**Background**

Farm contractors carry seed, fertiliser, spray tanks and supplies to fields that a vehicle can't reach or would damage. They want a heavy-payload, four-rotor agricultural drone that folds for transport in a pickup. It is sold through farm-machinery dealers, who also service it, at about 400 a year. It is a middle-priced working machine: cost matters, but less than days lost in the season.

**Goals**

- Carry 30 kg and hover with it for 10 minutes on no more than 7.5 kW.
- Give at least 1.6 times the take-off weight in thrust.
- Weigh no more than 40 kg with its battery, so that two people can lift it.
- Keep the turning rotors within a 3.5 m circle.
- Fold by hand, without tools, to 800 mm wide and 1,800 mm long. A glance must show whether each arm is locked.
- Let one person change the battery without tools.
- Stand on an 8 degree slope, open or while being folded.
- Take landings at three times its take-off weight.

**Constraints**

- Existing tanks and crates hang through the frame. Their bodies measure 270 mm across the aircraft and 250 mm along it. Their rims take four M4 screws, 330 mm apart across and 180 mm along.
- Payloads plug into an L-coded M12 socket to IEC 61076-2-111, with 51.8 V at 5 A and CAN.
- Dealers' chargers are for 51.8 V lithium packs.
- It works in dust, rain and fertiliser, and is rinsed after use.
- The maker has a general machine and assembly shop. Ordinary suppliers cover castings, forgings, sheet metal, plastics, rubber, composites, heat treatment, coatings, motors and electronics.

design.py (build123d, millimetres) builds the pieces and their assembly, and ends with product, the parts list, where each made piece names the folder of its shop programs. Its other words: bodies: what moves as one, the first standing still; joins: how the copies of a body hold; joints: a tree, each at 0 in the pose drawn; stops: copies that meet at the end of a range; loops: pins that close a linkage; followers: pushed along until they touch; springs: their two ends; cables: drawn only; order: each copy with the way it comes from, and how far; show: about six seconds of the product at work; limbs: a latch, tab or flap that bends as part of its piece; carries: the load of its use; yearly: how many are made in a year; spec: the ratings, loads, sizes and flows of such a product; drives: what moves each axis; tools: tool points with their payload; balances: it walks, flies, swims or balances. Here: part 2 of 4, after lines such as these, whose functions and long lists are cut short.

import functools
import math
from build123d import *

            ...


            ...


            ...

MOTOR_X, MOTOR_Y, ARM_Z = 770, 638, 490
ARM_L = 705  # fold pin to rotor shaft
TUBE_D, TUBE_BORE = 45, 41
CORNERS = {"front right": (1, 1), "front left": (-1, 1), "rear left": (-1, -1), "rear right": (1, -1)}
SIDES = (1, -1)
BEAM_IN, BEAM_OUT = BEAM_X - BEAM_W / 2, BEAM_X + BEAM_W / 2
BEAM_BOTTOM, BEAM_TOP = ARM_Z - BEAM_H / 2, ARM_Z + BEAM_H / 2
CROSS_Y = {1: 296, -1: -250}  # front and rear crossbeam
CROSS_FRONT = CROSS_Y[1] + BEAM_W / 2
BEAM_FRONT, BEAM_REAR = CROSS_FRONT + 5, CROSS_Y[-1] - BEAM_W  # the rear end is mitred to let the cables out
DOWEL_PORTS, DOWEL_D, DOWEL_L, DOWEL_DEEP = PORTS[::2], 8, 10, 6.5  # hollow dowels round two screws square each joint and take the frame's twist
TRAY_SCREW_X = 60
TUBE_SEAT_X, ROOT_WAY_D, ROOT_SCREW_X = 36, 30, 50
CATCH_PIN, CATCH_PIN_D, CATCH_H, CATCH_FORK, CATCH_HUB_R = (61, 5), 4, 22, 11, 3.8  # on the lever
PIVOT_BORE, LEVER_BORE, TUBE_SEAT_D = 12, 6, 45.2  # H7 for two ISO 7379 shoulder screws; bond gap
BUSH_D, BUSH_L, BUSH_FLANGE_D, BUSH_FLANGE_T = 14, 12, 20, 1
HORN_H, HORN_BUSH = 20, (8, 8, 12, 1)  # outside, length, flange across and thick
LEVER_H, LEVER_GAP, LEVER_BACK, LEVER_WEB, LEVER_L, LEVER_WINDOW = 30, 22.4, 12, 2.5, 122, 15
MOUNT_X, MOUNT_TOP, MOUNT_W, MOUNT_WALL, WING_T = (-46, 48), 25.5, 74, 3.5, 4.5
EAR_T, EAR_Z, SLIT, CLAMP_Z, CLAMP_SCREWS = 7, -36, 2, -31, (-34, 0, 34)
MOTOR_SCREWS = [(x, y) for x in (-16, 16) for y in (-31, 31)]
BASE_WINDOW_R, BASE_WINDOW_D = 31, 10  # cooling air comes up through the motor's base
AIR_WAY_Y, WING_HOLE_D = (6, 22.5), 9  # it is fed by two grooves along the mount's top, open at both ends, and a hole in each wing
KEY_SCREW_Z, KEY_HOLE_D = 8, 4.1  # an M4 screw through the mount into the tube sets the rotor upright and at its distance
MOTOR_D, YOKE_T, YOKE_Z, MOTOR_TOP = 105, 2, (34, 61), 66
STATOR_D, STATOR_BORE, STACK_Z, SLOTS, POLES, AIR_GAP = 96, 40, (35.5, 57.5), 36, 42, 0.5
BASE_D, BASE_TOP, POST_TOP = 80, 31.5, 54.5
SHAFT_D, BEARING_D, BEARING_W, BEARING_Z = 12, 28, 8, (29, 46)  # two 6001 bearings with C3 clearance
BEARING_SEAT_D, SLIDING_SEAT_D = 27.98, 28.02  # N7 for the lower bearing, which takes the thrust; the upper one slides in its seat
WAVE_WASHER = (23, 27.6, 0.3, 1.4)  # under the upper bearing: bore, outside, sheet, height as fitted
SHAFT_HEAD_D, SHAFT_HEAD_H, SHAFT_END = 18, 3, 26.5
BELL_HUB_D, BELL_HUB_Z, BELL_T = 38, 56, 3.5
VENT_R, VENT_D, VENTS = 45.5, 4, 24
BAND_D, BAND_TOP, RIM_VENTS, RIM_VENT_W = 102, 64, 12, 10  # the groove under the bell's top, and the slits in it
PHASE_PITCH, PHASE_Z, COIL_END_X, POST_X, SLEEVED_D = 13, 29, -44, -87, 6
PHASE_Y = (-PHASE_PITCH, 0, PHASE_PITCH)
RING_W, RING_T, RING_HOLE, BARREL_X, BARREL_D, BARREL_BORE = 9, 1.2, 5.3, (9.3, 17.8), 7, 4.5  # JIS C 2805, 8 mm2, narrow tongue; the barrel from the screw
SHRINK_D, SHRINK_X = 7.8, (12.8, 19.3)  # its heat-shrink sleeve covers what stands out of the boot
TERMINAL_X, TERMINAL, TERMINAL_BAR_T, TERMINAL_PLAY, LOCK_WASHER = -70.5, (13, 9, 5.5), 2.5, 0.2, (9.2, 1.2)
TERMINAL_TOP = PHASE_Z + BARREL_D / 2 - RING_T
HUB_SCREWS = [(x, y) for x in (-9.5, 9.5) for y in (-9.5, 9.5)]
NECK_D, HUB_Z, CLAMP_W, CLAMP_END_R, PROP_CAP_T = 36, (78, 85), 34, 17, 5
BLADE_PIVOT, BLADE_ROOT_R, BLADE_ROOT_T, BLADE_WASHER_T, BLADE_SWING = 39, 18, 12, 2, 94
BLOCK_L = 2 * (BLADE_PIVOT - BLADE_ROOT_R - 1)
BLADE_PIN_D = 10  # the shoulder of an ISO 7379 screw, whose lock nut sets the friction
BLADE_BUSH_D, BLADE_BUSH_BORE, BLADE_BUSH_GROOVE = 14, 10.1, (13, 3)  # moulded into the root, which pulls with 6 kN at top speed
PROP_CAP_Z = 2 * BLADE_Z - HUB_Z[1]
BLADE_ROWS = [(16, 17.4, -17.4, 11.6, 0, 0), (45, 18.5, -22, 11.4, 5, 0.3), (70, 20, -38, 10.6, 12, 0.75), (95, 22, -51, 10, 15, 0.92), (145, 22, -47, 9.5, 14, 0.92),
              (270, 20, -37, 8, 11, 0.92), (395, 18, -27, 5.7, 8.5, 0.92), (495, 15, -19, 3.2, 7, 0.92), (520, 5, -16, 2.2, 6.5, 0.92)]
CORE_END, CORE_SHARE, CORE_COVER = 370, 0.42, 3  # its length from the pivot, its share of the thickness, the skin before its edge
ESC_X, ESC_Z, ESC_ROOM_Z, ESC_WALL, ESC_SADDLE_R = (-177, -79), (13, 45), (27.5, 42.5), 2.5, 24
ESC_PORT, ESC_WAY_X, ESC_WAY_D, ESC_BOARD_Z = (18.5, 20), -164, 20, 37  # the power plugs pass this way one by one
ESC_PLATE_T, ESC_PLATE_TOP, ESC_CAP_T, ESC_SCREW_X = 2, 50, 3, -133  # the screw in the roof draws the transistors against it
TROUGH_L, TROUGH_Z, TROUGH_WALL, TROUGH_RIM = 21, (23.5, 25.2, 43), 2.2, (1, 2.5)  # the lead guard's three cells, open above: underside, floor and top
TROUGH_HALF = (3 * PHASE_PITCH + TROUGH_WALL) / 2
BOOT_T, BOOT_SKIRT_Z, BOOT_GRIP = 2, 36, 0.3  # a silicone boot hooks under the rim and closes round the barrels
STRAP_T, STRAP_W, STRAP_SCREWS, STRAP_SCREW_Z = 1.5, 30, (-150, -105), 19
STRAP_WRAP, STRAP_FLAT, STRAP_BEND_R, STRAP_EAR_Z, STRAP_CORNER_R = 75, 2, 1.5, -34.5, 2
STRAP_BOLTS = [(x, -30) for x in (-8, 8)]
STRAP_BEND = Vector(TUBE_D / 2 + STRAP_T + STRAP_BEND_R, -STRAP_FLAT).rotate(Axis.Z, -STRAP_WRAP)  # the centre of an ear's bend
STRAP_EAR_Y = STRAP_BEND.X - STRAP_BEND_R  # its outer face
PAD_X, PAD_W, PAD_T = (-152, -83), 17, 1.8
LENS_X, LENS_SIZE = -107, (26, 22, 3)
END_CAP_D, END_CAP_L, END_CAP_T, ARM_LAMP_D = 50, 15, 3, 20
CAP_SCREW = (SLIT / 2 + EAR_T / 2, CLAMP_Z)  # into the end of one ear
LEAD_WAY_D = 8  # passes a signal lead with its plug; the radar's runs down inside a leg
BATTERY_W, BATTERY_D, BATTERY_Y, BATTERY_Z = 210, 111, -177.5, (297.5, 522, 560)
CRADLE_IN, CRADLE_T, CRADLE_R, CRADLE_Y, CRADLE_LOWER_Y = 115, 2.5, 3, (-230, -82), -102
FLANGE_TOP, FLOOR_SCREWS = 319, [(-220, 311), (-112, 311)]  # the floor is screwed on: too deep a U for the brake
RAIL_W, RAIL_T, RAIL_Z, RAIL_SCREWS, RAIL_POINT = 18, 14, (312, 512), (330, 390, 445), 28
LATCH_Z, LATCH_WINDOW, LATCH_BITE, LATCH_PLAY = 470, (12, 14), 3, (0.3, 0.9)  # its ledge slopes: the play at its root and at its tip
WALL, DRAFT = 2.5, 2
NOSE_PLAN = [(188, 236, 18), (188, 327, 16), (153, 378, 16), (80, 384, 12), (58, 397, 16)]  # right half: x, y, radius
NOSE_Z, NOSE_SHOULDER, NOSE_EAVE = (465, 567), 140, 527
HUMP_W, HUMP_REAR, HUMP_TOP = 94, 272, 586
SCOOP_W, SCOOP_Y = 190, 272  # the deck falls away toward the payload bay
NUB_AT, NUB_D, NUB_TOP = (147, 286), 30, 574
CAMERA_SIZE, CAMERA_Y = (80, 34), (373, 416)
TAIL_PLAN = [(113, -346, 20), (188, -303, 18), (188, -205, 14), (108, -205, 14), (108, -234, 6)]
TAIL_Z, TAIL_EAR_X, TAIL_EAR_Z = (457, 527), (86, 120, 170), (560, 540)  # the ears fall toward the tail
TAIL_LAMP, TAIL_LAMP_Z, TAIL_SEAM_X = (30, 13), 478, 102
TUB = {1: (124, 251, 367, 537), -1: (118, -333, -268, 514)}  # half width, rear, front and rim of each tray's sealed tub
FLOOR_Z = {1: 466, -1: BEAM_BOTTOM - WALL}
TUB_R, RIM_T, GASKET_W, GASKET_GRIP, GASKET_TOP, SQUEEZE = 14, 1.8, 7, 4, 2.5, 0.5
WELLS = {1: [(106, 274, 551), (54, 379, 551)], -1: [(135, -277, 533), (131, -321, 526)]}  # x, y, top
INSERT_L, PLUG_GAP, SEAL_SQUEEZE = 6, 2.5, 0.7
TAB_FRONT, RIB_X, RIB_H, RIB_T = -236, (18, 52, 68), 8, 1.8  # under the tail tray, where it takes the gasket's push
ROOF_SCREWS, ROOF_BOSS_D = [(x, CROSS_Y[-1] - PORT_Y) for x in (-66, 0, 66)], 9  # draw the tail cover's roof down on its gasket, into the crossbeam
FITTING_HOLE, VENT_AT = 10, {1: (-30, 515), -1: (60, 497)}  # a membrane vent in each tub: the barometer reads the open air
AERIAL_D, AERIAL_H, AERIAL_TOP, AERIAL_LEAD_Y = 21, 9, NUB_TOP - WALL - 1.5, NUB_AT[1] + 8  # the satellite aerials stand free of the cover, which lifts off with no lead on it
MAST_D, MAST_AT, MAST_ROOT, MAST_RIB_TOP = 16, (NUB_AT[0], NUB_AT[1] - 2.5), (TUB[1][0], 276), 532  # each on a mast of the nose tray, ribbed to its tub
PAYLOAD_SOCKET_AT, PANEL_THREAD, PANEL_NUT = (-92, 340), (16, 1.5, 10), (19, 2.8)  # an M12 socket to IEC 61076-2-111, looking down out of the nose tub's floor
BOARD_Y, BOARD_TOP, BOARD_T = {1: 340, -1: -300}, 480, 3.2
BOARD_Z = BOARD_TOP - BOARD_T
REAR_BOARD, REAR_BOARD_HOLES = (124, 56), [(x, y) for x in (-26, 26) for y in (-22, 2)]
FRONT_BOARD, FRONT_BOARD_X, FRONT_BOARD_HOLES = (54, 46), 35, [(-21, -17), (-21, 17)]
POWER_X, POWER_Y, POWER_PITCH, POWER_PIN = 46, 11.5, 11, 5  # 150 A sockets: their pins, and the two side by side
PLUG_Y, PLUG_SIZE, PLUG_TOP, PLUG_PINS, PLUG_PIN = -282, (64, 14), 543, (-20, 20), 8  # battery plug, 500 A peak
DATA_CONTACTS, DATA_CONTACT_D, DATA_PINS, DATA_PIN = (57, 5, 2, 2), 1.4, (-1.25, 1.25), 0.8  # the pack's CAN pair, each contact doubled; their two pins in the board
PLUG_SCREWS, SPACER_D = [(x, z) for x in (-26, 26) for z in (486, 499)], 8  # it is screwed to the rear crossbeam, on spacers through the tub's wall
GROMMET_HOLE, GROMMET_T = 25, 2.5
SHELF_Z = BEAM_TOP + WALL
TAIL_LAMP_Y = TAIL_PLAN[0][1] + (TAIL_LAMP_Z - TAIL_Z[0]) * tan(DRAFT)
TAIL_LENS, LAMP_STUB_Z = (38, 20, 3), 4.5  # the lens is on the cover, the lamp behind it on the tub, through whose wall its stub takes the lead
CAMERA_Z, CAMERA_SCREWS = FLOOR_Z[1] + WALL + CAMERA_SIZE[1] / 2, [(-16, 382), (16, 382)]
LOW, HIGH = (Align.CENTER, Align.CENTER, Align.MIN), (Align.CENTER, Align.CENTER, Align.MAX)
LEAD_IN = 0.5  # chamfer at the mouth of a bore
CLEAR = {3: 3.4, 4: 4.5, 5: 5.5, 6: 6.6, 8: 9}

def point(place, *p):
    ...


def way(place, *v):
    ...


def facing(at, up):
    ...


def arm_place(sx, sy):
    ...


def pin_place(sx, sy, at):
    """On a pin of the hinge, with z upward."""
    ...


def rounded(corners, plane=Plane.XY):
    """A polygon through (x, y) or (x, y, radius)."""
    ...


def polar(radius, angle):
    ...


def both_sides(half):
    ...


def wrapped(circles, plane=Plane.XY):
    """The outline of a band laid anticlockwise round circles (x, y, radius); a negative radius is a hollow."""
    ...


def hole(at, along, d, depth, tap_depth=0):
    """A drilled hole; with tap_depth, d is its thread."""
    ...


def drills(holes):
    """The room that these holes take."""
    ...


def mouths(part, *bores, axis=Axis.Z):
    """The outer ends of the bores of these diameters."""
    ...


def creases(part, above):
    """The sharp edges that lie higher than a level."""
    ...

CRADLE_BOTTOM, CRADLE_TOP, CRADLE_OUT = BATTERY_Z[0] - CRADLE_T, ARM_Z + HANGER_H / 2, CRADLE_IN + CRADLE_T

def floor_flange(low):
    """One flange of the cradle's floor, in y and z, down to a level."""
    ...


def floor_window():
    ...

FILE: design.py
def make_cradle_floor():
    half = [(CRADLE_OUT, BATTERY_Z[0], CRADLE_R), (CRADLE_OUT, FLANGE_TOP), (CRADLE_OUT + CRADLE_T, FLANGE_TOP), (CRADLE_OUT + CRADLE_T, CRADLE_BOTTOM, CRADLE_R + CRADLE_T)]
    with BuildPart() as floor:
        extrude(rounded(both_sides(half), Plane.XZ), 1 - CRADLE_Y[0])
        extrude(Plane.YZ * floor_flange(CRADLE_BOTTOM - 1), 2 * CRADLE_OUT, both=True, mode=Mode.INTERSECT)
        extrude(floor_window(), BATTERY_Z[0] + 1, mode=Mode.SUBTRACT)
    return floor.part


RAIL_MIDDLE, RAIL_L = sum(RAIL_Z) / 2, RAIL_Z[1] - RAIL_Z[0]


def rail_body(inset):
    """x across, y up the rail, z off the cradle's wall; the top end is pointed and slopes, as a lead-in both ways."""
    w, top, r = RAIL_W / 2, RAIL_L / 2, 4
    shoulder = (0, top - RAIL_POINT, w - inset)
    with BuildPart() as body:
        extrude(wrapped([(r - w, r - top, r - inset), (w - r, r - top, r - inset), shoulder, (0, top - r, r - inset), shoulder]), RAIL_T - inset, taper=1)
        split(bisect_by=Plane((0, RAIL_L / 2, RAIL_T - 5), z_dir=(0, -sin(25), -cos(25))).offset(inset))
    return body.part


def make_battery_rail():
    with BuildPart() as rail:
        add(rail_body(0))
        add(rail_body(WALL), mode=Mode.SUBTRACT)
        with Locations(*[(0, z - RAIL_MIDDLE) for z in RAIL_SCREWS]):
            Cone(3.5, 3.7, RAIL_T - 1, align=LOW)
            Cone(1.45, 1.33, RAIL_T - WALL, align=LOW, mode=Mode.SUBTRACT)
        with Locations((0, LATCH_Z - RAIL_MIDDLE, RAIL_T)):
            Box(*LATCH_WINDOW, 2 * WALL + 1, mode=Mode.SUBTRACT)  # the battery's latch drops in here
    return rail.part


# ---- Propulsion unit
def air_way():
    """Between the ring round the tube and the wall that carries the wing."""
    r, (inner, outer) = TUBE_D / 2 + MOUNT_WALL, AIR_WAY_Y
    low = math.sqrt((r + 1.51) ** 2 - (outer - 1.5) ** 2)
    return wrapped([(inner, MOUNT_TOP + 1, 0), (inner, math.sqrt((r + 0.01) ** 2 - inner ** 2), 0), (0, 0, -r), (outer - 1.5, low, 1.5), (outer, MOUNT_TOP + 1, 0)])


def mount_section():
    r, wing, ear = TUBE_D / 2 + MOUNT_WALL, MOUNT_TOP - WING_T, SLIT / 2 + EAR_T
    with BuildSketch() as section:
        Circle(r)
        Rectangle(2 * r, r, align=(Align.CENTER, Align.MIN), mode=Mode.SUBTRACT)
        add(rounded(both_sides([(r, 0), (r, wing, 1), (MOUNT_W / 2, wing, 1), (MOUNT_W / 2, MOUNT_TOP, 1)])))
        add(rounded(both_sides([(ear, EAR_Z, 2), (ear, 0)])))
        Circle(TUBE_D / 2, mode=Mode.SUBTRACT)
        add([air_way(), air_way().mirror(Plane.YZ)], mode=Mode.SUBTRACT)
    return section.sketch


def mount_holes():
    ear = SLIT / 2 + EAR_T
    return [*(hole((x, y, MOUNT_TOP), (0, 0, -1), CLEAR[4], WING_T + 1) for x, y in MOTOR_SCREWS),
            *(hole((0, s * BASE_WINDOW_R, MOUNT_TOP), (0, 0, -1), WING_HOLE_D, WING_T + 1) for s in SIDES),
            hole((0, -TUBE_D / 2 - MOUNT_WALL, KEY_SCREW_Z), (0, 1, 0), 4, 10, 8),
            *(hole((x, ear, CLAMP_Z), (0, -1, 0), 4, 2 * ear + 4, 2 * ear + 1.5) for x in CLAMP_SCREWS),
            *(hole((x, -ear, CLAMP_Z), (0, 1, 0), CLEAR[4], EAR_T + 0.3) for x in CLAMP_SCREWS),
            hole((MOUNT_X[1], *CAP_SCREW), (-1, 0, 0), 3, 9, 7)]


def make_motor_mount():
    with BuildPart() as mount:
        extrude(Plane.YZ.offset(MOUNT_X[0]) * mount_section(), MOUNT_X[1] - MOUNT_X[0])
        chamfer(mouths(mount.part, TUBE_D, axis=Axis.X)[0], LEAD_IN)
        Box(4 * MOUNT_X[1], SLIT, 1 - EAR_Z, align=HIGH, mode=Mode.SUBTRACT)
        add(drills(mount_holes()), mode=Mode.SUBTRACT)
    return mount.part


BASE_WINDOWS = [polar(BASE_WINDOW_R, half + a) for half in (0, 180) for a in (20, 42, 90, 138, 160)]  # over the mount's grooves and wing holes
POST_D, SHOULDER_D = STATOR_BORE - 0.06, 23


STEP_D, SHOULDER_Z = 46, (BEARING_Z[0] + BEARING_W, BEARING_Z[1] - WAVE_WASHER[3])
# diameter and height, from the top down
BASE_OUTSIDE = [(POST_D - 1, POST_TOP), (POST_D, POST_TOP - 0.5), (POST_D, STACK_Z[0]), (STEP_D, STACK_Z[0]), (STEP_D, BASE_TOP), (BASE_D - 1, BASE_TOP), (BASE_D, BASE_TOP - 0.5), (BASE_D, MOUNT_TOP)]
BASE_INSIDE = [(BEARING_D + 1, POST_TOP), (SLIDING_SEAT_D, POST_TOP - 0.5), (SLIDING_SEAT_D, SHOULDER_Z[1]), (SHOULDER_D, SHOULDER_Z[1]), (SHOULDER_D, SHOULDER_Z[0]),
               (BEARING_SEAT_D, SHOULDER_Z[0]), (BEARING_SEAT_D, MOUNT_TOP + 0.5), (BEARING_D + 1, MOUNT_TOP)]


def turned(profile):
    return rounded([(d / 2, *rest) for d, *rest in profile], Plane.XZ)


def make_motor_base():
    with BuildPart() as base:
        revolve(turned(BASE_OUTSIDE + BASE_INSIDE[::-1]), Axis.Z)
        with Locations(*MOTOR_SCREWS):
            Hole(4 / 2)  # M4
        with Locations(*BASE_WINDOWS):
            Hole(BASE_WINDOW_D / 2)
    return base.part


SPIGOT_D, SPIGOT_Z, NOSE_D = MOTOR_D - 2 * YOKE_T - 0.06, STACK_Z[1] + 0.5, 16


BEARING_TOP, BELL_ROOF, BELL_RIM_D = BEARING_Z[1] + BEARING_W, MOTOR_TOP - BELL_T, 97
BELL_UNDERSIDE = [(NOSE_D, BEARING_TOP), (NOSE_D, BELL_HUB_Z), (BELL_HUB_D, BELL_HUB_Z), (BELL_HUB_D, SPIGOT_Z), (SPIGOT_D - 1, SPIGOT_Z), (SPIGOT_D, SPIGOT_Z + 0.5),
                  (SPIGOT_D, YOKE_Z[1]), (BAND_D, YOKE_Z[1]), (BAND_D, BAND_TOP), (MOTOR_D, BAND_TOP), (MOTOR_D, MOTOR_TOP - 1)]
BELL_VENTS = [polar(VENT_R, 360 * n / VENTS) for n in range(VENTS)]


def make_motor_bell():
    with BuildPart() as bell:
        revolve(turned([(SHAFT_D, BEARING_TOP), *BELL_UNDERSIDE, (MOTOR_D - 6, MOTOR_TOP), (SHAFT_D + 1, MOTOR_TOP), (SHAFT_D, MOTOR_TOP - 0.5)]), Axis.Z)
        with BuildSketch(Plane.XY.offset(SPIGOT_Z)):
            Circle(BELL_RIM_D / 2)
            with PolarLocations(BELL_RIM_D / 2, RIM_VENTS):
                Rectangle(MOTOR_D - BELL_RIM_D, RIM_VENT_W)
            Circle(BELL_HUB_D / 2, mode=Mode.SUBTRACT)
        extrude(amount=BELL_ROOF - SPIGOT_Z, mode=Mode.SUBTRACT)  # clears the coils, and lets the air out
        with Locations(*HUB_SCREWS):
            Hole(4 / 2)  # M4
        with Locations(*BELL_VENTS):
            Hole(VENT_D / 2)
    return bell.part


JOURNAL_D, SHAFT_PRESS_D, SHAFT_TOP = SHAFT_D + 0.005, SHAFT_D + 0.04, MOTOR_TOP + SHAFT_HEAD_H  # k5 in the bearings, and tight in the bell
GROOVE_D, GROOVE_W, GROOVE_Z = 11.5, 1.1, BEARING_Z[0] - 1  # for a DIN 471 circlip
RELIEF_D, RELIEF_W, RELIEF_R = 11.7, 0.9, 0.5  # under the head: the wheel runs out in it, and the quench finds no sharp corner
SHAFT_JOURNALS = [(SHAFT_D - 0.8, SHAFT_END), (JOURNAL_D, SHAFT_END + 0.4), (JOURNAL_D, BEARING_TOP), (SHAFT_PRESS_D, BEARING_TOP + 1), (SHAFT_PRESS_D, MOTOR_TOP - RELIEF_W)]
SHAFT_RELIEF = [(RELIEF_D, MOTOR_TOP - RELIEF_W + 0.3), (RELIEF_D, MOTOR_TOP, RELIEF_R)]
SHAFT_HEAD = [(SHAFT_HEAD_D - 0.04, MOTOR_TOP), (SHAFT_HEAD_D - 0.04, SHAFT_TOP - 0.5), (SHAFT_HEAD_D - 1.04, SHAFT_TOP)]


def make_motor_shaft():
    with BuildPart() as shaft:
        revolve(turned([(0, SHAFT_END), *SHAFT_JOURNALS, *SHAFT_RELIEF, *SHAFT_HEAD, (0, SHAFT_TOP)]), Axis.Z)
        with BuildSketch(Plane.XY.offset(GROOVE_Z)):
            Circle(SHAFT_D)
            Circle(GROOVE_D / 2, mode=Mode.SUBTRACT)
        extrude(amount=GROOVE_W, mode=Mode.SUBTRACT)
    return shaft.part


def clamp_outline():
    with BuildSketch() as outline:
        add(wrapped([(BLADE_PIVOT, 0, CLAMP_END_R), (0, 0, NECK_D / 2 + 0.5), (-BLADE_PIVOT, 0, CLAMP_END_R), (0, 0, NECK_D / 2 + 0.5)]))
    return outline.sketch


def hub_block():
    with BuildSketch() as block:
        RectangleRounded(BLOCK_L, CLAMP_W - 2, 3)  # its corners stop the blades
    return block.sketch


def make_propeller_hub():
    with BuildPart() as hub:
        with Locations((0, 0, MOTOR_TOP)):
            Cylinder(NECK_D / 2, HUB_Z[0] - MOTOR_TOP, align=LOW)
            Cylinder(SHAFT_HEAD_D / 2, HUB_Z[0] - MOTOR_TOP, align=LOW, mode=Mode.SUBTRACT)  # sits on the shaft's head
        chamfer(mouths(hub.part, SHAFT_HEAD_D)[0], LEAD_IN)
        extrude(Pos(0, 0, HUB_Z[0]) * clamp_outline(), HUB_Z[1] - HUB_Z[0])
        extrude(Pos(0, 0, HUB_Z[1]) * hub_block(), PROP_CAP_Z - HUB_Z[1])
        with Locations(*HUB_SCREWS):
            Hole(CLEAR[4] / 2)
        with GridLocations(2 * BLADE_PIVOT, 0, 2, 1):
            Hole(BLADE_PIN_D / 2 + 0.1)
    return hub.part


def cap_holes():
    return [*(hole((*p, PROP_CAP_T), (0, 0, -1), CLEAR[4], PROP_CAP_T + 2) | {"countersink": 9} for p in HUB_SCREWS),
            *(hole((s * BLADE_PIVOT, 0, PROP_CAP_T), (0, 0, -1), BLADE_PIN_D + 0.2, PROP_CAP_T + 3) for s in SIDES)]


def make_propeller_cap():
    with BuildPart() as cap:
        extrude(clamp_outline(), PROP_CAP_T)
        add(drills(cap_holes()), mode=Mode.SUBTRACT)
        with Locations(*[(x, y, PROP_CAP_T) for x, y in HUB_SCREWS]):
            CounterSinkHole(CLEAR[4] / 2, 9 / 2, counter_sink_angle=90)
    return cap.part


def blade_row(x):
    """A section's sizes, from smooth curves through the rows."""
    rates = [[(v - u) / (b[0] - a[0]) for u, v in zip(a, b)] for a, b in zip(BLADE_ROWS, BLADE_ROWS[1:])]
    slopes = [rates[0], *([2 * p * q / (p + q) if p * q > 0 else 0 for p, q in zip(a, b)] for a, b in zip(rates, rates[1:])), rates[-1]]
    k = max(i for i, row in enumerate(BLADE_ROWS[:-1]) if row[0] <= x)
    h = BLADE_ROWS[k + 1][0] - BLADE_ROWS[k][0]
    t = (x - BLADE_ROWS[k][0]) / h
    return [(1 + 2 * t) * (1 - t) ** 2 * a + t * (1 - t) ** 2 * h * p + t * t * (3 - 2 * t) * b + t * t * (t - 1) * h * q
            for a, b, p, q in zip(BLADE_ROWS[k], BLADE_ROWS[k + 1], slopes[k], slopes[k + 1])]


def on_camber(x, u, above=0):
    """A share u of the chord behind the leading edge."""
    _, lead, trail, _, pitch, _ = blade_row(x)
    y = lead + (trail - lead) * u
    return Vector(x, y, y * tan(pitch) + (lead - trail) * pitch / 110 * u * (1 - u) + above)


def blunt(a):
    return math.copysign(abs(sin(a)) ** 0.5, sin(a))


def on_skin(x, a):
    """Round an aerofoil with a round nose and a trailing edge that a mould can fill."""
    (*_, thick, _, slim), u = blade_row(x), (1 - cos(a)) / 2
    return on_camber(x, u, thick / 2 * sin(a) * (1 - slim * u) / (1 - slim / 2 + slim ** 2 / 6) + 0.45 * slim * blunt(a) * u)


def on_core(x, a):
    """Round the core, which fills the thick part of the aerofoil."""
    _, lead, trail, thick, _, slim = blade_row(x)
    first = CORE_COVER / (lead - trail)
    return on_camber(x, first + (1 - 2 * first - slim / 3) * (1 - cos(a)) / 2, CORE_SHARE * thick * (sin(a) + blunt(a)) / 4)


def blade_sections(core=False):
    """Closed curves at even steps along the blade or its core."""
    start, (end, count, on) = BLADE_ROWS[0][0], (CORE_END, 24, on_core) if core else (BLADE_ROWS[-1][0], 40, on_skin)
    return [Edge.make_spline([on(start + (end - start) * n / count, a) for a in range(0, 360, 15)], periodic=True, parameters=list(range(25))) for n in range(count + 1)]


def make_blade_bush():
    with BuildPart() as bush:
        add(ring(BLADE_BUSH_BORE, BLADE_BUSH_D, -BLADE_ROOT_T / 2, BLADE_ROOT_T / 2))
        add(ring(BLADE_BUSH_GROOVE[0], BLADE_BUSH_D + 1, -BLADE_BUSH_GROOVE[1] / 2, BLADE_BUSH_GROOVE[1] / 2), mode=Mode.SUBTRACT)  # keys it into the nylon
    return bush.part


def blade_root(core=False):
    """The eye round the bush, which runs out to a point in the blade's neck."""
    r, inset, thick = BLADE_ROOT_R, CORE_COVER * core, BLADE_ROOT_T * (CORE_SHARE if core else 1)
    eye = [(-1.5, 1.5, r - 1.5), (-1.5, -1.5, r - 1.5), (14, 6 - r, 6), (30, 0, 6), (14, r - 6, 6)]
    with BuildPart() as root:
        extrude(wrapped([(x, y, radius - inset) for x, y, radius in eye]), thick / 2, both=True, taper=1)
        Hole(BLADE_BUSH_BORE / 2)
    return root.part


def blade_body(core=False):
    with BuildPart() as body:
        add(blade_root(core))
        add(Solid.make_loft([Wire([section]) for section in blade_sections(core)]))
        add(make_blade_bush(), mode=Mode.SUBTRACT)
    return body.part


@functools.cache
def make_ccw_core():
    return blade_body(core=True)


@functools.cache
def make_ccw_blade():
    with BuildPart() as blade:
        add(blade_body())
        add(make_ccw_core(), mode=Mode.SUBTRACT)  # pins that draw back as the melt comes hold the core in the middle
    return blade.part


def make_cw_core():
    with BuildPart() as core:
        add(make_ccw_core().mirror(Plane.XZ))
    return core.part


def make_cw_blade():
    with BuildPart() as blade:  # two rotors turn the other way, or it could not hold its heading
        add(make_ccw_blade().mirror(Plane.XZ))
    return blade.part


def esc_outline(top):
    with BuildSketch() as outline:
        add(rounded(both_sides([(TUBE_D / 2, ESC_Z[0]), (TUBE_D / 2, top, 5)])))
        Circle(ESC_SADDLE_R, mode=Mode.SUBTRACT)
    return outline.sketch


ESC_PORTS = [(s * ESC_PORT[0], ESC_PORT[1]) for s in SIDES]


def esc_section():
    with BuildSketch() as section:
        add(esc_outline(ESC_Z[1]))
        add(rounded(both_sides([(TUBE_D / 2 - ESC_WALL, ESC_ROOM_Z[0], 1.5), (TUBE_D / 2 - ESC_WALL, ESC_ROOM_Z[1], 2.5)])), mode=Mode.SUBTRACT)
    return section.sketch


def esc_holes():
    return [hole((ESC_WAY_X, 0, ESC_SADDLE_R - 3), (0, 0, 1), ESC_WAY_D, 8), hole((LENS_X, 0, ESC_Z[1]), (0, 0, -1), 4, ESC_WALL + 1),
            hole((ESC_SCREW_X, 0, ESC_Z[1]), (0, 0, -1), CLEAR[3], ESC_WALL + 1),
            *(hole((x, s * TUBE_D / 2, STRAP_SCREW_Z), (0, -s, 0), 4, 14, 12) for x in STRAP_SCREWS for s in SIDES),
            *(hole((x, *p), (s, 0, 0), 3, 10, 8) for x, s in zip(ESC_X, SIDES) for p in ESC_PORTS)]


def make_controller_case():
    with BuildPart() as case:
        extrude(Plane.YZ.offset(ESC_X[0]) * esc_section(), ESC_X[1] - ESC_X[0])
        add(drills(esc_holes()), mode=Mode.SUBTRACT)
    return case.part


def make_controller_plate():
    with BuildPart() as plate:
        with BuildSketch():
            add(esc_outline(ESC_PLATE_TOP))
            with Locations(*ESC_PORTS):
                Circle(CLEAR[3] / 2, mode=Mode.SUBTRACT)
        extrude(amount=ESC_PLATE_T)
    return plate.part


def trough_section():
    """Three cells, with a barrier between each two phases and a rim for the boot."""
    (under, floor, top), (proud, high), cell = TROUGH_Z, TROUGH_RIM, (PHASE_PITCH - TROUGH_WALL) / 2
    side = [(TROUGH_HALF, under, 2.5), (TROUGH_HALF, top - high), (TROUGH_HALF + proud, top - high), (TROUGH_HALF + proud, top)]
    cells = [(PHASE_PITCH + cell, top), (PHASE_PITCH + cell, floor, 0.5), (PHASE_PITCH - cell, floor, 0.5), (PHASE_PITCH - cell, top), (cell, top), (cell, floor, 0.5)]
    return rounded(both_sides(side + cells))


def make_lead_guard():
    _, wide, high = TERMINAL
    with BuildPart() as guard:
        extrude(trough_section(), TROUGH_L, taper=0.6)
        with BuildSketch():
            add(esc_outline(ESC_PLATE_TOP))
            with Locations(*ESC_PORTS):
                Circle(CLEAR[3] / 2, mode=Mode.SUBTRACT)
            with Locations(*[(y, TERMINAL_TOP - high / 2) for y in PHASE_Y]):
                Rectangle(wide + 2 * TERMINAL_PLAY, high + 2 * TERMINAL_PLAY, mode=Mode.SUBTRACT)  # each slot holds a terminal against its screw's torque
        extrude(amount=ESC_CAP_T)
    return guard.part


def boot_room():
    top, (proud, high), half = TROUGH_Z[2], TROUGH_RIM, TROUGH_HALF - BOOT_GRIP
    inside = [(half, TROUGH_Z[0] - 1), (half, top - high), (half + proud, top - high), (half + proud, top - BOOT_GRIP)]
    with BuildPart() as room:
        extrude(rounded(both_sides(inside)), TROUGH_L - ESC_CAP_T)
    return room.part


def make_terminal_boot():
    top, half, length, notch = TROUGH_Z[2] + BOOT_T, TROUGH_HALF + TROUGH_RIM[0] + BOOT_T - BOOT_GRIP, TROUGH_L - ESC_CAP_T, SHRINK_D - BOOT_GRIP
    with BuildPart() as boot:
        extrude(rounded(both_sides([(half, BOOT_SKIRT_Z, 1), (half, top, 2.5)])), length + BOOT_T)
        add(boot_room(), mode=Mode.SUBTRACT)
        with BuildSketch(Plane.XY.offset(length)):
            add(rounded(both_sides([(TROUGH_HALF, TROUGH_Z[0], 2), (TROUGH_HALF, top - BOOT_T)])))
            with Locations(*[(y, PHASE_Z - BARREL_D) for y in PHASE_Y]):
                SlotCenterToCenter(2 * BARREL_D, notch, rotation=90, mode=Mode.SUBTRACT)
        extrude(amount=BOOT_T)
    return boot.part


def strap_leg(low):
    """One leg of the strap, in x and z, down to a level."""
    spread, w = (STRAP_SCREWS[1] - STRAP_SCREWS[0]) / 2, STRAP_W / 2
    with BuildSketch() as leg:
        add(wrapped([(w, low, 0), (w + 4, 4, -4), (spread, STRAP_SCREW_Z, 6.5), (-spread, STRAP_SCREW_Z, 6.5), (-w - 4, 4, -4), (-w, low, 0)]))
        with Locations((spread, STRAP_SCREW_Z), (-spread, STRAP_SCREW_Z)):
            Circle(CLEAR[4] / 2, mode=Mode.SUBTRACT)
    return leg.sketch


def make_controller_strap():
    r, top, bend = TUBE_D / 2, STRAP_SCREW_Z + STRAP_W, (STRAP_BEND.X, STRAP_BEND.Y)
    section = wrapped([(r + STRAP_T, top, 0), (r, top, 0), (0, 0, -r), (*bend, STRAP_BEND_R + STRAP_T), (STRAP_EAR_Y - STRAP_T, STRAP_EAR_Z, 0), (STRAP_EAR_Y, STRAP_EAR_Z, 0),
                       (*bend, -STRAP_BEND_R), (0, 0, r + STRAP_T)], Plane.YZ)
    with BuildPart() as strap:
        extrude(section, 2 * STRAP_W, both=True)
        with BuildSketch(Plane.XZ):
            add(strap_leg(STRAP_EAR_Z))
            fillet(vertices().group_by(Axis.Y)[0], STRAP_CORNER_R)
            with Locations(*STRAP_BOLTS):
                Circle(CLEAR[3] / 2, mode=Mode.SUBTRACT)
        extrude(amount=2 * r, both=True, mode=Mode.INTERSECT)
    return strap.part


def pad_section():
    with BuildSketch() as section:
        Circle(ESC_SADDLE_R)
        Circle(ESC_SADDLE_R - PAD_T, mode=Mode.SUBTRACT)
        Rectangle(PAD_W, 2 * ESC_SADDLE_R, align=(Align.CENTER, Align.MIN), mode=Mode.INTERSECT)
    return section.sketch


def make_controller_pad():
    with BuildPart() as pad:
        extrude(Plane.YZ.offset(PAD_X[0]) * pad_section(), PAD_X[1] - PAD_X[0])
    return pad.part


def make_status_window():
    with BuildPart() as window:
        with BuildSketch():
            RectangleRounded(*LENS_SIZE[:2], 4)
        extrude(amount=LENS_SIZE[2])
    return window.part


def end_cap_room():
    r = TUBE_BORE / 2 - 2.3
    with BuildPart() as room:
        revolve(rounded([(0, -10), (r, -10), (r - 0.3, END_CAP_L - WALL, 2), (0, END_CAP_L - WALL)], Plane.XZ), Axis.Z)
    return room.part


def make_arm_cap():
    r, spigot = END_CAP_D / 2, TUBE_BORE / 2 - 0.05
    with BuildPart() as cap:
        revolve(rounded([(0, -10), (spigot - 0.6, -10), (spigot - 0.1, -9), (spigot, 0), (r, 0), (r - 0.1, 3, 1), (spigot + 0.8, 3, 1), (spigot + 0.4, END_CAP_L, 4), (0, END_CAP_L)], Plane.XZ), Axis.Z)
        extrude(wrapped([(-CAP_SCREW[0], CAP_SCREW[1], 4), (*CAP_SCREW, 4), (11, -20, 0), (-11, -20, 0)]), END_CAP_T)
        with PolarLocations(spigot, 6):
            with Locations(Pos(0, 0, 2) * Rot(0, -12, 0)):
                Cone(3.6, 2.4, 9, align=LOW)  # grip ribs
        add(end_cap_room(), mode=Mode.SUBTRACT)
        Hole(ARM_LAMP_D / 2)
        with Locations(CAP_SCREW):
            Hole(CLEAR[3] / 2)
    return cap.part


# ---- Covers and trays
def inward(face, inset):
    smaller = Face(face.outer_wire().offset_2d(-inset)) if inset else face
    return smaller if smaller.normal_at().dot(face.normal_at()) > 0 else -smaller


def plan_outline(plan, z, inset):
    return inward(rounded(both_sides(plan), Plane.XY.offset(z)), inset)


def skirt(plan, z, height, inset):
    with BuildPart() as walls:
        extrude(plan_outline(plan, z, inset), height, taper=DRAFT)
    return walls.part


def nose_deck(inset):
    """The roof, falling to both sides and scooped out behind."""
    low, top = NOSE_Z
    slope = (top - NOSE_EAVE) / (NOSE_PLAN[0][0] - NOSE_SHOULDER)
    roof = rounded(both_sides([(200, low - 20), (200, top - slope * (200 - NOSE_SHOULDER)), (NOSE_SHOULDER, top, 14)]), Plane.XZ.offset(-200))
    scoop = rounded(both_sides([(SCOOP_W / 2 + 50, 50), (SCOOP_W / 2, 0, 12)]), Plane((0, SCOOP_Y, top), x_dir=(1, 0, 0), z_dir=(0, -1, -1)))
    with BuildPart() as deck:
        extrude(inward(roof, inset), 300, dir=(0, 1, 0))
        extrude(inward(scoop, -inset), 90, both=True, mode=Mode.SUBTRACT)
    return deck.part


def nose_hump(inset):
    """The hump over the flight controller."""
    top, fall, flank, rear = HUMP_TOP - inset, 44, 42, 25
    half, back = HUMP_W / 2 - inset * (1 - sin(flank)) / cos(flank), HUMP_REAR + inset * (1 - sin(rear)) / cos(rear)
    levels = [rounded(both_sides([(half + h * tan(flank), back - h * tan(rear), 14 - inset + h / 3), (half + h * tan(flank), 450)]), Plane.XY.offset(top - h)) for h in (0, fall)]
    with BuildPart() as hump:
        loft(levels)
        fillet([e for e in hump.edges().group_by(Axis.Z)[-1] if e.center().Y < 449], 9 - inset)
    return hump.part


@functools.cache
def nose_body(inset=0):
    """The nose cover's outer body, or with inset the room inside it."""
    low, top = NOSE_Z
    with BuildPart() as nose:
        add(nose_deck(inset))
        add(skirt(NOSE_PLAN, low, 130, inset), mode=Mode.INTERSECT)
        fillet(creases(nose.part, low + 1), 5.5 - inset)
        with BuildPart() as hump:
            add(nose_hump(inset))
            add(skirt(NOSE_PLAN, low, 130, inset), mode=Mode.INTERSECT)
            fillet([e for e in creases(hump.part, top - 20) if e.center().Y > 350], 5.5 - inset)
        for s in SIDES:
            with Locations((s * NUB_AT[0], NUB_AT[1], NUB_TOP - inset)):
                Cone(NUB_D / 2 - inset + 6, NUB_D / 2 - inset, 30, align=HIGH)  # over a satellite aerial
        fillet([e for e in nose.edges().filter_by(GeomType.CIRCLE) if abs(e.center().Z - NUB_TOP + inset) < 0.01 and abs(e.center().X) > 100], 4 - inset)
    return nose.part


@functools.cache
def tail_body(inset=0):
    low, middle = TAIL_Z
    foot, inner, outer = TAIL_EAR_X
    roofs = [rounded(both_sides([(200, low - 20), (200, ear - 18), (outer, ear, 14), (inner, ear, 14), (foot, middle, 14)]), Plane.XZ.offset(y)) for y, ear in zip((200, 350), TAIL_EAR_Z)]
    with BuildPart() as tail:
        loft([inward(roof, inset) for roof in roofs])
        add(skirt(TAIL_PLAN, low, 110, inset), mode=Mode.INTERSECT)
        fillet(creases(tail.part, low + 1), 5 - inset)
        if not inset:
            with Locations(*[Pos(s * TAIL_SEAM_X, TAIL_PLAN[0][1], low) * Rot(-DRAFT, 0, 0) * Pos(0, -1.5) for s in SIDES]):
                Cylinder(2.5, 240, mode=Mode.SUBTRACT)  # the seams beside the lamp panel
    return tail.part

def tub_ring(end, z, width):
    """A band of this width on the line of a tray's tub."""
    half, rear, front, _ = TUB[end]
    with BuildSketch(Plane.XY.offset(z)) as band:
        with Locations((0, (rear + front) / 2)):
            RectangleRounded(2 * half + width, front - rear + width, TUB_R + width / 2)
            RectangleRounded(2 * half - width, front - rear - width, TUB_R - width / 2, mode=Mode.SUBTRACT)
    return band.sketch.faces()[0]


def tub_wall(end, z, tip, height):
    """A wall on that line which thickens from its tip at z, by half a degree a side."""
    root = tub_ring(end, z + height, tip + 2 * abs(height) * tan(0.5))
    rims = [(face.outer_wire(), face.inner_wires()[0]) for face in (tub_ring(end, z, tip), root)]
    outside, inside = (Solid.make_loft(list(wires), ruled=True) for wires in zip(*rims))
    return outside.cut(inside)


def wells(end):
    return [(s * x, y, top) for x, y, top in WELLS[end] for s in SIDES]


def cover_room(end):
    """The room under a cover, round its sealing rib and screw bosses."""
    with BuildPart() as boss:
        revolve(rounded([(2, 0), (4, 0), (4.35, 36), (1.65, 36), (1.98, INSERT_L + 1)], Plane.XZ), Axis.Z)
    with BuildPart() as room:
        add((nose_body if end > 0 else tail_body)(WALL))
        add(tub_wall(end, TUB[end][3] + GASKET_TOP - SQUEEZE, 1.4, 45), mode=Mode.SUBTRACT)
        add([Pos(*w) * boss.part for w in wells(end)], mode=Mode.SUBTRACT)
    return room.part


def nose_openings():
    """Where the frame and the camera pass the skirt; each widens toward the rim."""
    low = NOSE_Z[0] - 1
    w, h = CAMERA_SIZE[0] / 2 + 0.5, CAMERA_Z + CAMERA_SIZE[1] / 2 + 0.5
    with BuildPart() as beams:
        extrude(rounded([(220, low), (307, low), (304, BEAM_TOP + 4, 5), (220, BEAM_TOP + 4)], Plane.YZ), 200, both=True)
        extrude(rounded(both_sides([(BEAM_IN - 2, BEAM_TOP + 5), (BEAM_IN - 4, 503, 5)]), Plane.XZ), -320, mode=Mode.SUBTRACT)
        extrude(rounded(both_sides([(w + 2, low), (w, h, CAMERA_SIZE[1] / 2)]), Plane.XZ.offset(-385)), -20)
    return beams.part


def tail_openings():
    low = TAIL_Z[0] - 1
    with BuildPart() as beams:
        extrude(rounded([(-190, low), (-190, BEAM_TOP + 1), (-262, BEAM_TOP + 1), (-265, low)], Plane.YZ), 200, both=True)
        for s in SIDES:
            extrude(rounded([(-190, low), (-190, BEAM_TOP + 4), (-298, BEAM_TOP + 14, 5), (-301, low)], Plane.YZ.offset(s * 178)), s * 20)
        with BuildSketch(Plane.XY.offset(TAIL_Z[1] - WALL - 1)):
            with Locations((0, PLUG_Y)):
                RectangleRounded(PLUG_SIZE[0] + 2 * PLUG_GAP, PLUG_SIZE[1] + 2 * PLUG_GAP, 3 + PLUG_GAP)
        extrude(amount=WALL + 2, taper=1)
    return beams.part


def lamp_window():
    with BuildPart() as window:
        with BuildSketch(Plane.XZ.offset(-TAIL_LAMP_Y - WALL - 0.6)):
            with Locations((0, TAIL_LAMP_Z)):
                RectangleRounded(TAIL_LAMP[0] + 0.4, TAIL_LAMP[1] + 0.4, 4)
        extrude(amount=WALL + 2)
    return window.part


@functools.cache
def make_nose_cover():
    with BuildPart() as cover:
        add(nose_body())
        add(cover_room(1), mode=Mode.SUBTRACT)
        add(nose_openings(), mode=Mode.SUBTRACT)
    return cover.part


@functools.cache
def make_tail_cover():
    with BuildPart() as cover:
        add(tail_body())
        add(cover_room(-1), mode=Mode.SUBTRACT)
        add(tail_openings(), mode=Mode.SUBTRACT)
        add(lamp_window(), mode=Mode.SUBTRACT)
        with Locations(*[(*p, BEAM_TOP) for p in ROOF_SCREWS]):
            Cone(ROOF_BOSS_D / 2, ROOF_BOSS_D / 2 + 0.1, TAIL_Z[1] - BEAM_TOP - 1, align=LOW)  # stands on the crossbeam, which sets the gasket's squeeze
            Cone(CLEAR[4] / 2 + 0.1, CLEAR[4] / 2, TAIL_Z[1] - BEAM_TOP, align=LOW, mode=Mode.SUBTRACT)
    return cover.part


def front_board_place(sx):
    return Pos(sx * FRONT_BOARD_X, BOARD_Y[1], BOARD_Z) * Rot(0, 0, 90 - 90 * sx)


REAR_BOARD_PLACE = Pos(0, BOARD_Y[-1], BOARD_Z)
BOARD_SCREWS = {1: [point(front_board_place(sx), *p) for sx in SIDES for p in FRONT_BOARD_HOLES], -1: [point(REAR_BOARD_PLACE, *p) for p in REAR_BOARD_HOLES]}
BUNDLE_Z = ARM_Z  # the height at which the cables pass the tubs' walls
AERIAL_HOLE_Y, AERIAL_HOLE_Z = 322, 526


def well_room(end, x, y, top):
    """Up this a driver reaches a cover screw."""
    deep = top - WALL - FLOOR_Z[end] + 1
    with BuildPart() as room:
        with Locations((x, y, top - WALL)):
            Cone(3.8 + deep * tan(0.7), 3.8, deep, align=HIGH)
            Cylinder(CLEAR[3] / 2, WALL, align=LOW)
    return room.part


def under_nose_tray(lift=0):
    """All that lies under the nose tray, which steps up over the crossbeam."""
    step = CROSS_FRONT + 0.5 + lift
    with BuildPart() as under:
        extrude(rounded([(200, 400), (430, 400), (430, FLOOR_Z[1] + lift), (step + 2, FLOOR_Z[1] + lift), (step, BEAM_TOP + lift), (200, BEAM_TOP + lift)], Plane.YZ), 230, both=True)
    return under.part


def on_wall(end, x, y, z, side):
    """On that face of a tub's front or rear wall which looks along y (side 1) or against it, with z off the face."""
    off = RIM_T / 2 + (TUB[end][3] - z) * tan(0.5)
    return Plane((x, y + side * off, z), x_dir=(-side, 0, 0), z_dir=(0, side * cos(0.5), sin(0.5))).location


# Where things pass the tubs' walls, with z outward
LEAD_WAYS = [facing((0, TUB[1][2], CAMERA_Z), (0, 1, 0)), *(facing((s * TUB[1][0], AERIAL_HOLE_Y, AERIAL_HOLE_Z), (s, 0, 0)) for s in SIDES)]
VENT_WAYS = {end: on_wall(end, x, TUB[end][2 if end > 0 else 1], z, end) for end, (x, z) in VENT_AT.items()}
SPACER_WAYS = [facing((x, TUB[-1][2], z), (0, 1, 0)) for x, z in PLUG_SCREWS]
TAIL_LAMP_PLACE = on_wall(-1, 0, TUB[-1][1], TAIL_LAMP_Z, -1)


def tray_holes(end):
    ways = [(VENT_WAYS[end], FITTING_HOLE)]
    ways += [(place, LEAD_WAY_D) for place in LEAD_WAYS] if end > 0 else [(place, FITTING_HOLE) for place in (*SPACER_WAYS, TAIL_LAMP_PLACE * Pos(0, LAMP_STUB_Z))]
    return [*(hole((s * (TUB[end][0] + 2), BOARD_Y[end], BUNDLE_Z), (-s, 0, 0), GROMMET_HOLE, 5) for s in SIDES),
            *(hole(point(place, 0, 0, 2), way(place, 0, 0, -1), d, 5) for place, d in ways)]


def tray_fittings(end):
    """The tub, the wells of the cover screws and the bosses of the boards."""
    floor, rim = FLOOR_Z[end] + 1, TUB[end][3]
    with BuildPart() as fittings:
        add(tub_wall(end, rim, RIM_T, floor - rim))
        for x, y, top in wells(end):
            with Locations((x, y, top)):
                Cone(5.8 + (top - floor) * tan(0.7), 5.8, top - floor, align=HIGH)
        with Locations(*BOARD_SCREWS[end]):
            Cone(3.3, 3, BOARD_Z - floor, align=HIGH)
            Cone(1.1, 1.2, 9.5, align=HIGH, mode=Mode.SUBTRACT)
    return fittings.part


def mast_cone(s, inset):
    """The mast of a satellite aerial, or with inset the room inside it."""
    r, top = MAST_D / 2 - inset, AERIAL_TOP - AERIAL_H - inset
    with BuildPart() as cone:
        with Locations((s * MAST_AT[0], MAST_AT[1], top)):
            Cone(r + (top - BEAM_TOP) * tan(0.7), r, top - BEAM_TOP, align=HIGH)
    return cone.part


def mast_foot(s):
    """It lies on the frame, beside the head of the leg socket's screw; two ribs tie the mast to the tub."""
    root, mast = Vector(s * MAST_ROOT[0], MAST_ROOT[1], BEAM_TOP), Vector(s * MAST_AT[0], MAST_AT[1], BEAM_TOP)
    along, half = Plane(mast, x_dir=mast - root, z_dir=(0, 0, 1)), MAST_D / 2 - RIB_T
    with BuildPart() as foot:
        with BuildSketch(along):
            SlotCenterPoint((-(mast - root).length / 2, 0), (0, 0), MAST_D + 3)
        extrude(amount=WALL)
        with BuildSketch(along):
            with GridLocations(0, 2 * half, 1, 2):
                Rectangle((mast - root).length + half, RIB_T, align=(Align.MAX, Align.CENTER))
        extrude(amount=MAST_RIB_TOP - BEAM_TOP, taper=0.6)
        split(bisect_by=Plane(root, z_dir=(s, 0, 0)))
    return foot.part


@functools.cache
def make_nose_tray(drilled=True):
    half, rear, _, _ = TUB[1]
    with BuildPart() as tray:
        with BuildSketch(Plane.XY.offset(FLOOR_Z[1])):
            add(plan_outline(NOSE_PLAN, 0, WALL + 0.6))
            with Locations((0, CROSS_FRONT + 8)):
                Rectangle(400, 100, align=(Align.CENTER, Align.MAX), mode=Mode.SUBTRACT)
            with Locations((0, rear - 3)):
                RectangleRounded(2 * half + 6, 100, TUB_R + 3, align=(Align.CENTER, Align.MIN))
        extrude(amount=SHELF_Z - FLOOR_Z[1], taper=1)
        add(under_nose_tray(WALL), mode=Mode.INTERSECT)
        add(tray_fittings(1))
        add(under_nose_tray(), mode=Mode.SUBTRACT)
        add([well_room(1, *w) for w in wells(1)], mode=Mode.SUBTRACT)
        for s in SIDES:
            add([mast_foot(s), mast_cone(s, 0)])
            add(mast_cone(s, WALL), mode=Mode.SUBTRACT)
        with Locations((*PAYLOAD_SOCKET_AT, FLOOR_Z[1])):
            Cylinder(PANEL_THREAD[0] / 2 + 0.15, WALL, align=LOW, mode=Mode.SUBTRACT)
        with Locations(*[(s * TRAY_SCREW_X, CROSS_Y[1], BEAM_TOP) for s in SIDES]):
            Cylinder(CLEAR[4] / 2, WALL, align=LOW, mode=Mode.SUBTRACT)
        with Locations(*[(*p, FLOOR_Z[1]) for p in CAMERA_SCREWS]):
            Cylinder(CLEAR[3] / 2, WALL, align=LOW, mode=Mode.SUBTRACT)
        if drilled:
            add(drills(tray_holes(1)), mode=Mode.SUBTRACT)
    return tray.part


@functools.cache
def make_tail_tray(drilled=True):
    with BuildPart() as tray:
        with BuildSketch(Plane.XY.offset(FLOOR_Z[-1])):
            add(plan_outline(TAIL_PLAN, 0, WALL + 0.6))
            add(rounded(both_sides([(200, -190), (200, BEAM_REAR + 2), (148, BEAM_REAR + 2), (148, -269), (115, -269), (104, TAB_FRONT)])), mode=Mode.SUBTRACT)
        extrude(amount=WALL)
        side = rounded([(TAB_FRONT - 1, FLOOR_Z[-1]), (CROSS_Y[-1], FLOOR_Z[-1] - RIB_H, 8), (PLUG_Y, FLOOR_Z[-1] - RIB_H, 30), (TUB[-1][1] + 8, FLOOR_Z[-1])], Plane.YZ)
        with BuildPart():
            with BuildSketch(Plane.XY.offset(FLOOR_Z[-1])):
                with Locations(*[(s * x, PLUG_Y) for x in RIB_X for s in SIDES]):
                    Rectangle(RIB_T, 100)
            extrude(amount=-RIB_H, taper=1)
            extrude(side, 100, both=True, mode=Mode.INTERSECT)
        add(tray_fittings(-1))
        add([well_room(-1, *w) for w in wells(-1)], mode=Mode.SUBTRACT)
        with Locations(*[(s * TRAY_SCREW_X, CROSS_Y[-1], FLOOR_Z[-1]) for s in SIDES]):
            Cylinder(CLEAR[4] / 2, WALL, align=LOW, mode=Mode.SUBTRACT)
        if drilled:
            add(drills(tray_holes(-1)), mode=Mode.SUBTRACT)
    return tray.part


def gasket(end):
    """A channel that grips the tub's rim; the cover's rib presses its back."""
    with BuildPart() as seal:
        extrude(tub_ring(end, -GASKET_GRIP, GASKET_W), GASKET_GRIP + GASKET_TOP)
        extrude(tub_ring(end, -GASKET_GRIP, RIM_T - 0.2), GASKET_GRIP, mode=Mode.SUBTRACT)
    return seal.part


def make_nose_gasket():
    return gasket(1)


def make_tail_gasket():
    return gasket(-1)


def round_plug(more, z):
    with BuildSketch(Plane.XY.offset(z)) as outline:
        RectangleRounded(PLUG_SIZE[0] + 2 * more, PLUG_SIZE[1] + 2 * more, 3 + more)
    return outline.sketch


def make_plug_seal():
    """A collar in the tail cover's roof, squeezed between it and the battery plug; its flange lies under the roof."""
    with BuildPart() as seal:
        extrude(round_plug(PLUG_GAP + SEAL_SQUEEZE / 2, 0), WALL + 0.5)
        extrude(round_plug(PLUG_GAP + 2, 0), -1.5)
        extrude(round_plug(-SEAL_SQUEEZE / 2, 0), 2 * WALL, both=True, mode=Mode.SUBTRACT)
    return seal.part


def make_tail_lens():
    with BuildPart() as lens:
        with BuildSketch():
            RectangleRounded(*TAIL_LENS[:2], 4)
        extrude(amount=TAIL_LENS[2])
    return lens.part


def power_pins(x, y):
    return [(x, y + s * POWER_PITCH / 2) for s in SIDES]


def make_rear_board():
    with BuildPart() as board:
        with BuildSketch():
            RectangleRounded(*REAR_BOARD, 3)
            with Locations(*REAR_BOARD_HOLES):
                Circle(3.2 / 2, mode=Mode.SUBTRACT)
            with Locations(*[p for sx, sy in CORNERS.values() for p in power_pins(sx * POWER_X, sy * POWER_Y)]):
                Circle(POWER_PIN / 2 + 0.1, mode=Mode.SUBTRACT)
            with Locations(*[(x, PLUG_Y - BOARD_Y[-1]) for x in PLUG_PINS]):
                Circle(PLUG_PIN / 2 + 0.1, mode=Mode.SUBTRACT)
            with Locations(*[(x, PLUG_Y - BOARD_Y[-1]) for x in DATA_PINS]):
                Circle(DATA_PIN / 2 + 0.1, mode=Mode.SUBTRACT)
        extrude(amount=BOARD_T)
    return board.part


def make_front_board():
    with BuildPart() as board:
        with BuildSketch():
            RectangleRounded(*FRONT_BOARD, 3)
            with Locations(*FRONT_BOARD_HOLES):
                Circle(3.2 / 2, mode=Mode.SUBTRACT)
            with Locations(*[p for s in SIDES for p in power_pins(POWER_X - FRONT_BOARD_X, s * POWER_Y)]):
                Circle(POWER_PIN / 2 + 0.1, mode=Mode.SUBTRACT)
        extrude(amount=BOARD_T)
    return board.part


# ---- Bought parts
HEADS = {"ISO4762": {3: (5.5, 3, 2.5), 4: (7, 4, 3), 5: (8.5, 5, 4), 6: (10, 6, 5)},
         "ISO7380": {3: (5.7, 1.65, 2), 4: (7.6, 2.2, 2.5), 5: (9.5, 2.75, 3)},
         "ISO10642": {4: (8.96, 2.48, 2.5)}, "TAPPING": {2.9: (5.5, 2.4, 2), 3.5: (6.6, 2.9, 2.4)}}  # head across, head high, key
NUTS = {3: (5.5, 2.4, 4), 4: (7, 3.2, 5), 5: (8, 4.7, 6.2), 8: (13, 6.8, 9.2), 10: (16, 8.4, 11.4)}  # ISO 10511 for M3 and M4, ISO 7040 above: across flats, hexagon high, whole
# ISO 7379, by the shoulder's diameter: its length; thread, pitch and length; neck across and long; head across and high; key and its depth
SHOULDERS = {6: (30, 5, 0.8, 9.5, 3.86, 2.4, 10, 4.5, 3, 2.4), 10: (25, 8, 1.25, 13, 6.25, 2.8, 16, 7, 5, 4.2), 12: (60, 10, 1.5, 16, 7.91, 3, 18, 8, 6, 4.9)}


@functools.cache
def make_screw(kind, d, length):
    across, high, key = HEADS[kind][d]
    r, rim, tip = d / 2, across / 2, 0.8 * d if kind == "TAPPING" else 0.1 * d
    head = {"ISO4762": [(r, 0), (rim, 0), (rim, 0.9 * high), (0.9 * rim, high), (0, high)],
            "ISO7380": [(r, 0), (rim, 0), (rim, 0.15 * high), (0.75 * rim, 0.68 * high), (0.42 * rim, high), (0, high)],
            "TAPPING": [(r, 0), (rim, 0), (rim, 0.55 * high), (0.65 * rim, high), (0, high)],
            "ISO10642": [(r, -high), (rim, 0), (0, 0)]}[kind]
    with BuildPart() as screw:
        revolve(rounded([(0, -length), (0.2 * r if kind == "TAPPING" else 0.8 * r, -length), (r, tip - length), *head], Plane.XZ), Axis.Z)
        with BuildSketch(Plane.XY.offset(head[-1][1])):
            if kind == "TAPPING":
                Rectangle(1.4 * key, 0.3 * key)
                Rectangle(0.3 * key, 1.4 * key)
            else:
                RegularPolygon(key / 2, 6, major_radius=False)
        extrude(amount=-0.55 * high, mode=Mode.SUBTRACT)
    return screw.part


def make_shoulder_screw(d):
    """The shoulder stands on z = 0."""
    length, thread, pitch, tail, neck, neck_l, across, high, key, key_deep = SHOULDERS[d]
    relief = 2
    with BuildPart() as screw:
        with Locations((0, 0, length + high)):
            Cylinder(across / 2, high, align=HIGH)
        chamfer(screw.edges().group_by(Axis.Z)[-1], 0.04 * across)
        with BuildSketch(Plane.XY.offset(length + high)):
            RegularPolygon(key / 2, 6, major_radius=False)
        extrude(amount=-key_deep, mode=Mode.SUBTRACT)
        with Locations((0, 0, length)):
            Cylinder(0.47 * d, relief, align=HIGH)
        Cylinder(d / 2, length - relief, align=LOW)
        chamfer(screw.edges().group_by(Axis.Z)[0], 0.03 * d)
        Cylinder(neck / 2, neck_l, align=HIGH)
        with Locations((0, 0, -neck_l)):
            Cylinder(thread / 2, tail - neck_l, align=HIGH)
        chamfer(screw.edges().group_by(Axis.Z)[0], 0.6 * pitch)
    return screw.part


@functools.cache
def make_lock_nut(d):
    flats, hexagon, high = NUTS[d]
    with BuildPart() as nut:
        with BuildSketch():
            RegularPolygon(flats / 2, 6, major_radius=False)
        extrude(amount=hexagon)
        with Locations((0, 0, hexagon)):
            Cone(0.47 * flats, 0.4 * flats, high - hexagon, align=LOW)
        Hole(d / 2)
    return nut.part


def ring(bore, outside, low, high):
    with BuildPart() as band:
        with BuildSketch(Plane.XY.offset(low)):
            Circle(outside / 2)
            Circle(bore / 2, mode=Mode.SUBTRACT)
        extrude(amount=high - low)
    return band.part


def spring_pin(d, wall, length, taper):
    """A slotted pin as it sits in its hole, hanging from z = 0."""
    with BuildPart() as pin:
        Cylinder(d / 2, length, align=HIGH)
        chamfer(pin.edges().filter_by(GeomType.CIRCLE), taper, wall / 2)
        Cylinder(d / 2 - wall, length, align=HIGH, mode=Mode.SUBTRACT)
        Box(0.12 * d, d, length, align=(Align.CENTER, Align.MAX, Align.MAX), mode=Mode.SUBTRACT)
    return pin.part


def make_beam_dowel():
    return spring_pin(DOWEL_D, 0.75, DOWEL_L, 1)


def make_catch_pin():
    return spring_pin(CATCH_PIN_D, 0.8, LEVER_H, 0.75)


def make_wave_washer():
    bore, outside, sheet, high = WAVE_WASHER
    wave = (high - sheet) / 2
    rims = [Edge.make_spline([(*polar(d / 2, a), wave + wave * cos(3 * a)) for a in range(0, 360, 10)], periodic=True) for d in (bore, outside)]
    with BuildPart() as washer:
        extrude(Face.make_surface_from_curves(*rims), sheet, dir=(0, 0, 1))
    return washer.part


def make_cover_insert():
    return ring(3, 4, -INSERT_L, 0)


def flanged_bush(bore, outside, length, flange, thick):
    with BuildPart() as bush:
        add(ring(bore + 0.03, outside + 0.04, thick - length, 0))  # sold oversize for an H7 bore
        add(ring(bore + 0.03, flange, 0, thick))
        chamfer(bush.edges().group_by(Axis.Z)[0], 0.3)
    return bush.part


def make_pivot_bush():
    return flanged_bush(PIVOT_BORE, BUSH_D, BUSH_L, BUSH_FLANGE_D, BUSH_FLANGE_T)


def make_lever_bush():
    return flanged_bush(LEVER_BORE, *HORN_BUSH)


def make_blade_washer():
    return ring(10.5, 20, 0, BLADE_WASHER_T)


def make_inner_ring():
    with BuildPart() as inner:
        add(ring(SHAFT_D, 17.1, 0, BEARING_W))
        add(ring(15.5, 18, 2.5, BEARING_W - 2.5), mode=Mode.SUBTRACT)  # raceway
    return inner.part


def make_outer_ring():
    with BuildPart() as outer:
        add(ring(21.5, BEARING_D, 0, BEARING_W))
        add(ring(17.2, 21.5, 0.3, BEARING_W - 0.3))  # seals
        add(ring(15.6, 17.2, 2.53, BEARING_W - 2.53))  # the balls, drawn as one band
    return outer.part


def make_circlip():
    inner, lug, gap = GROOVE_D / 2, 3.3, 3.3
    with BuildPart() as clip:
        with BuildSketch():
            with Locations((0, 0.36)):
                Circle(inner + 1.44)
            with Locations((0, -0.6 * inner)):
                Rectangle(gap + 6.8, inner + lug, align=(Align.CENTER, Align.MAX))
            Circle(inner + lug, mode=Mode.INTERSECT)
            Circle(inner, mode=Mode.SUBTRACT)
            Rectangle(gap, inner + 2 * lug, align=(Align.CENTER, Align.MAX), mode=Mode.SUBTRACT)
            with Locations((-3.35, -6.5), (3.35, -6.5)):
                Circle(0.85, mode=Mode.SUBTRACT)
        extrude(amount=1)
    return clip.part


def make_stator():
    low, high = STACK_Z
    with BuildPart() as stator:
        with BuildSketch(Plane.XY.offset(low)):
            Circle(36)
            with PolarLocations(41.5, SLOTS):
                Rectangle(12, 3)
            with PolarLocations(STATOR_D / 2 - 0.7, SLOTS):
                Rectangle(1.2, 6.4)
            Circle(STATOR_BORE / 2, mode=Mode.SUBTRACT)
            with PolarLocations(28, 6):
                Circle(5, mode=Mode.SUBTRACT)
        extrude(amount=high - low)
    return stator.part


def make_windings():
    low, high = STACK_Z
    with BuildPart() as windings:
        with PolarLocations(41, SLOTS):
            with Locations((0, 0, (low + high) / 2)):
                Box(9.6, 6, high - low + 5)  # a coil on each tooth
                Box(10, 3, high - low, mode=Mode.SUBTRACT)
        add(ring(82, 91, low - 3.2, low - 2.4))  # the ring of coil ends
        for y in PHASE_Y:
            with Locations(facing((COIL_END_X, y, PHASE_Z), (-1, 0, 0))):
                Cylinder(SLEEVED_D / 2, COIL_END_X - TERMINAL_X - BARREL_X[1], align=LOW)  # a tail in its sleeve
                Cylinder(BARREL_BORE / 2, COIL_END_X - TERMINAL_X - BARREL_X[0], align=LOW)
            with Locations((COIL_END_X, y, PHASE_Z - 2)):
                Box(3, 4, low - PHASE_Z - 1, align=LOW)
    return windings.part


def make_magnet_ring():
    inside = STATOR_D / 2 + AIR_GAP
    with BuildPart() as rotor:
        add(ring(MOTOR_D - 2 * YOKE_T, MOTOR_D, *YOKE_Z))
        with BuildSketch(Plane.XY.offset(STACK_Z[0])):
            with PolarLocations(inside, POLES):
                Rectangle(2.2, 5.8, align=(Align.MIN, Align.CENTER))
        extrude(amount=STACK_Z[1] - STACK_Z[0])
    return rotor.part


def make_arm_tube():
    with BuildPart() as tube:
        with BuildSketch(Plane.YZ.offset(TUBE_SEAT_X - ARM_L)):
            Circle(TUBE_D / 2)
            Circle(TUBE_BORE / 2, mode=Mode.SUBTRACT)
        extrude(amount=ARM_L - TUBE_SEAT_X + MOUNT_X[1])
        with Locations((ESC_WAY_X, 0, 0)):
            Cylinder(ESC_WAY_D / 2, TUBE_D, align=LOW, mode=Mode.SUBTRACT)
        with Locations(facing((0, 0, KEY_SCREW_Z), (0, -1, 0))):
            Cylinder(KEY_HOLE_D / 2, TUBE_D, align=LOW, mode=Mode.SUBTRACT)
    return tube.part


def arm_tube(sx, sy):
    """The root's screws lean with the hinge, so each hand of tube has its own holes; all are drilled in one jig."""
    with BuildPart() as tube:
        add(make_arm_tube())
        with Locations(arm_place(sx, sy).inverse() * pin_place(sx, sy, (ROOT_SCREW_X, 0))):
            Cylinder(5.1 / 2, 2 * TUBE_D, mode=Mode.SUBTRACT)  # for the tips of two M5 screws
    return tube.part


def make_right_tube():
    return arm_tube(1, 1)


def make_left_tube():
    return arm_tube(-1, 1)
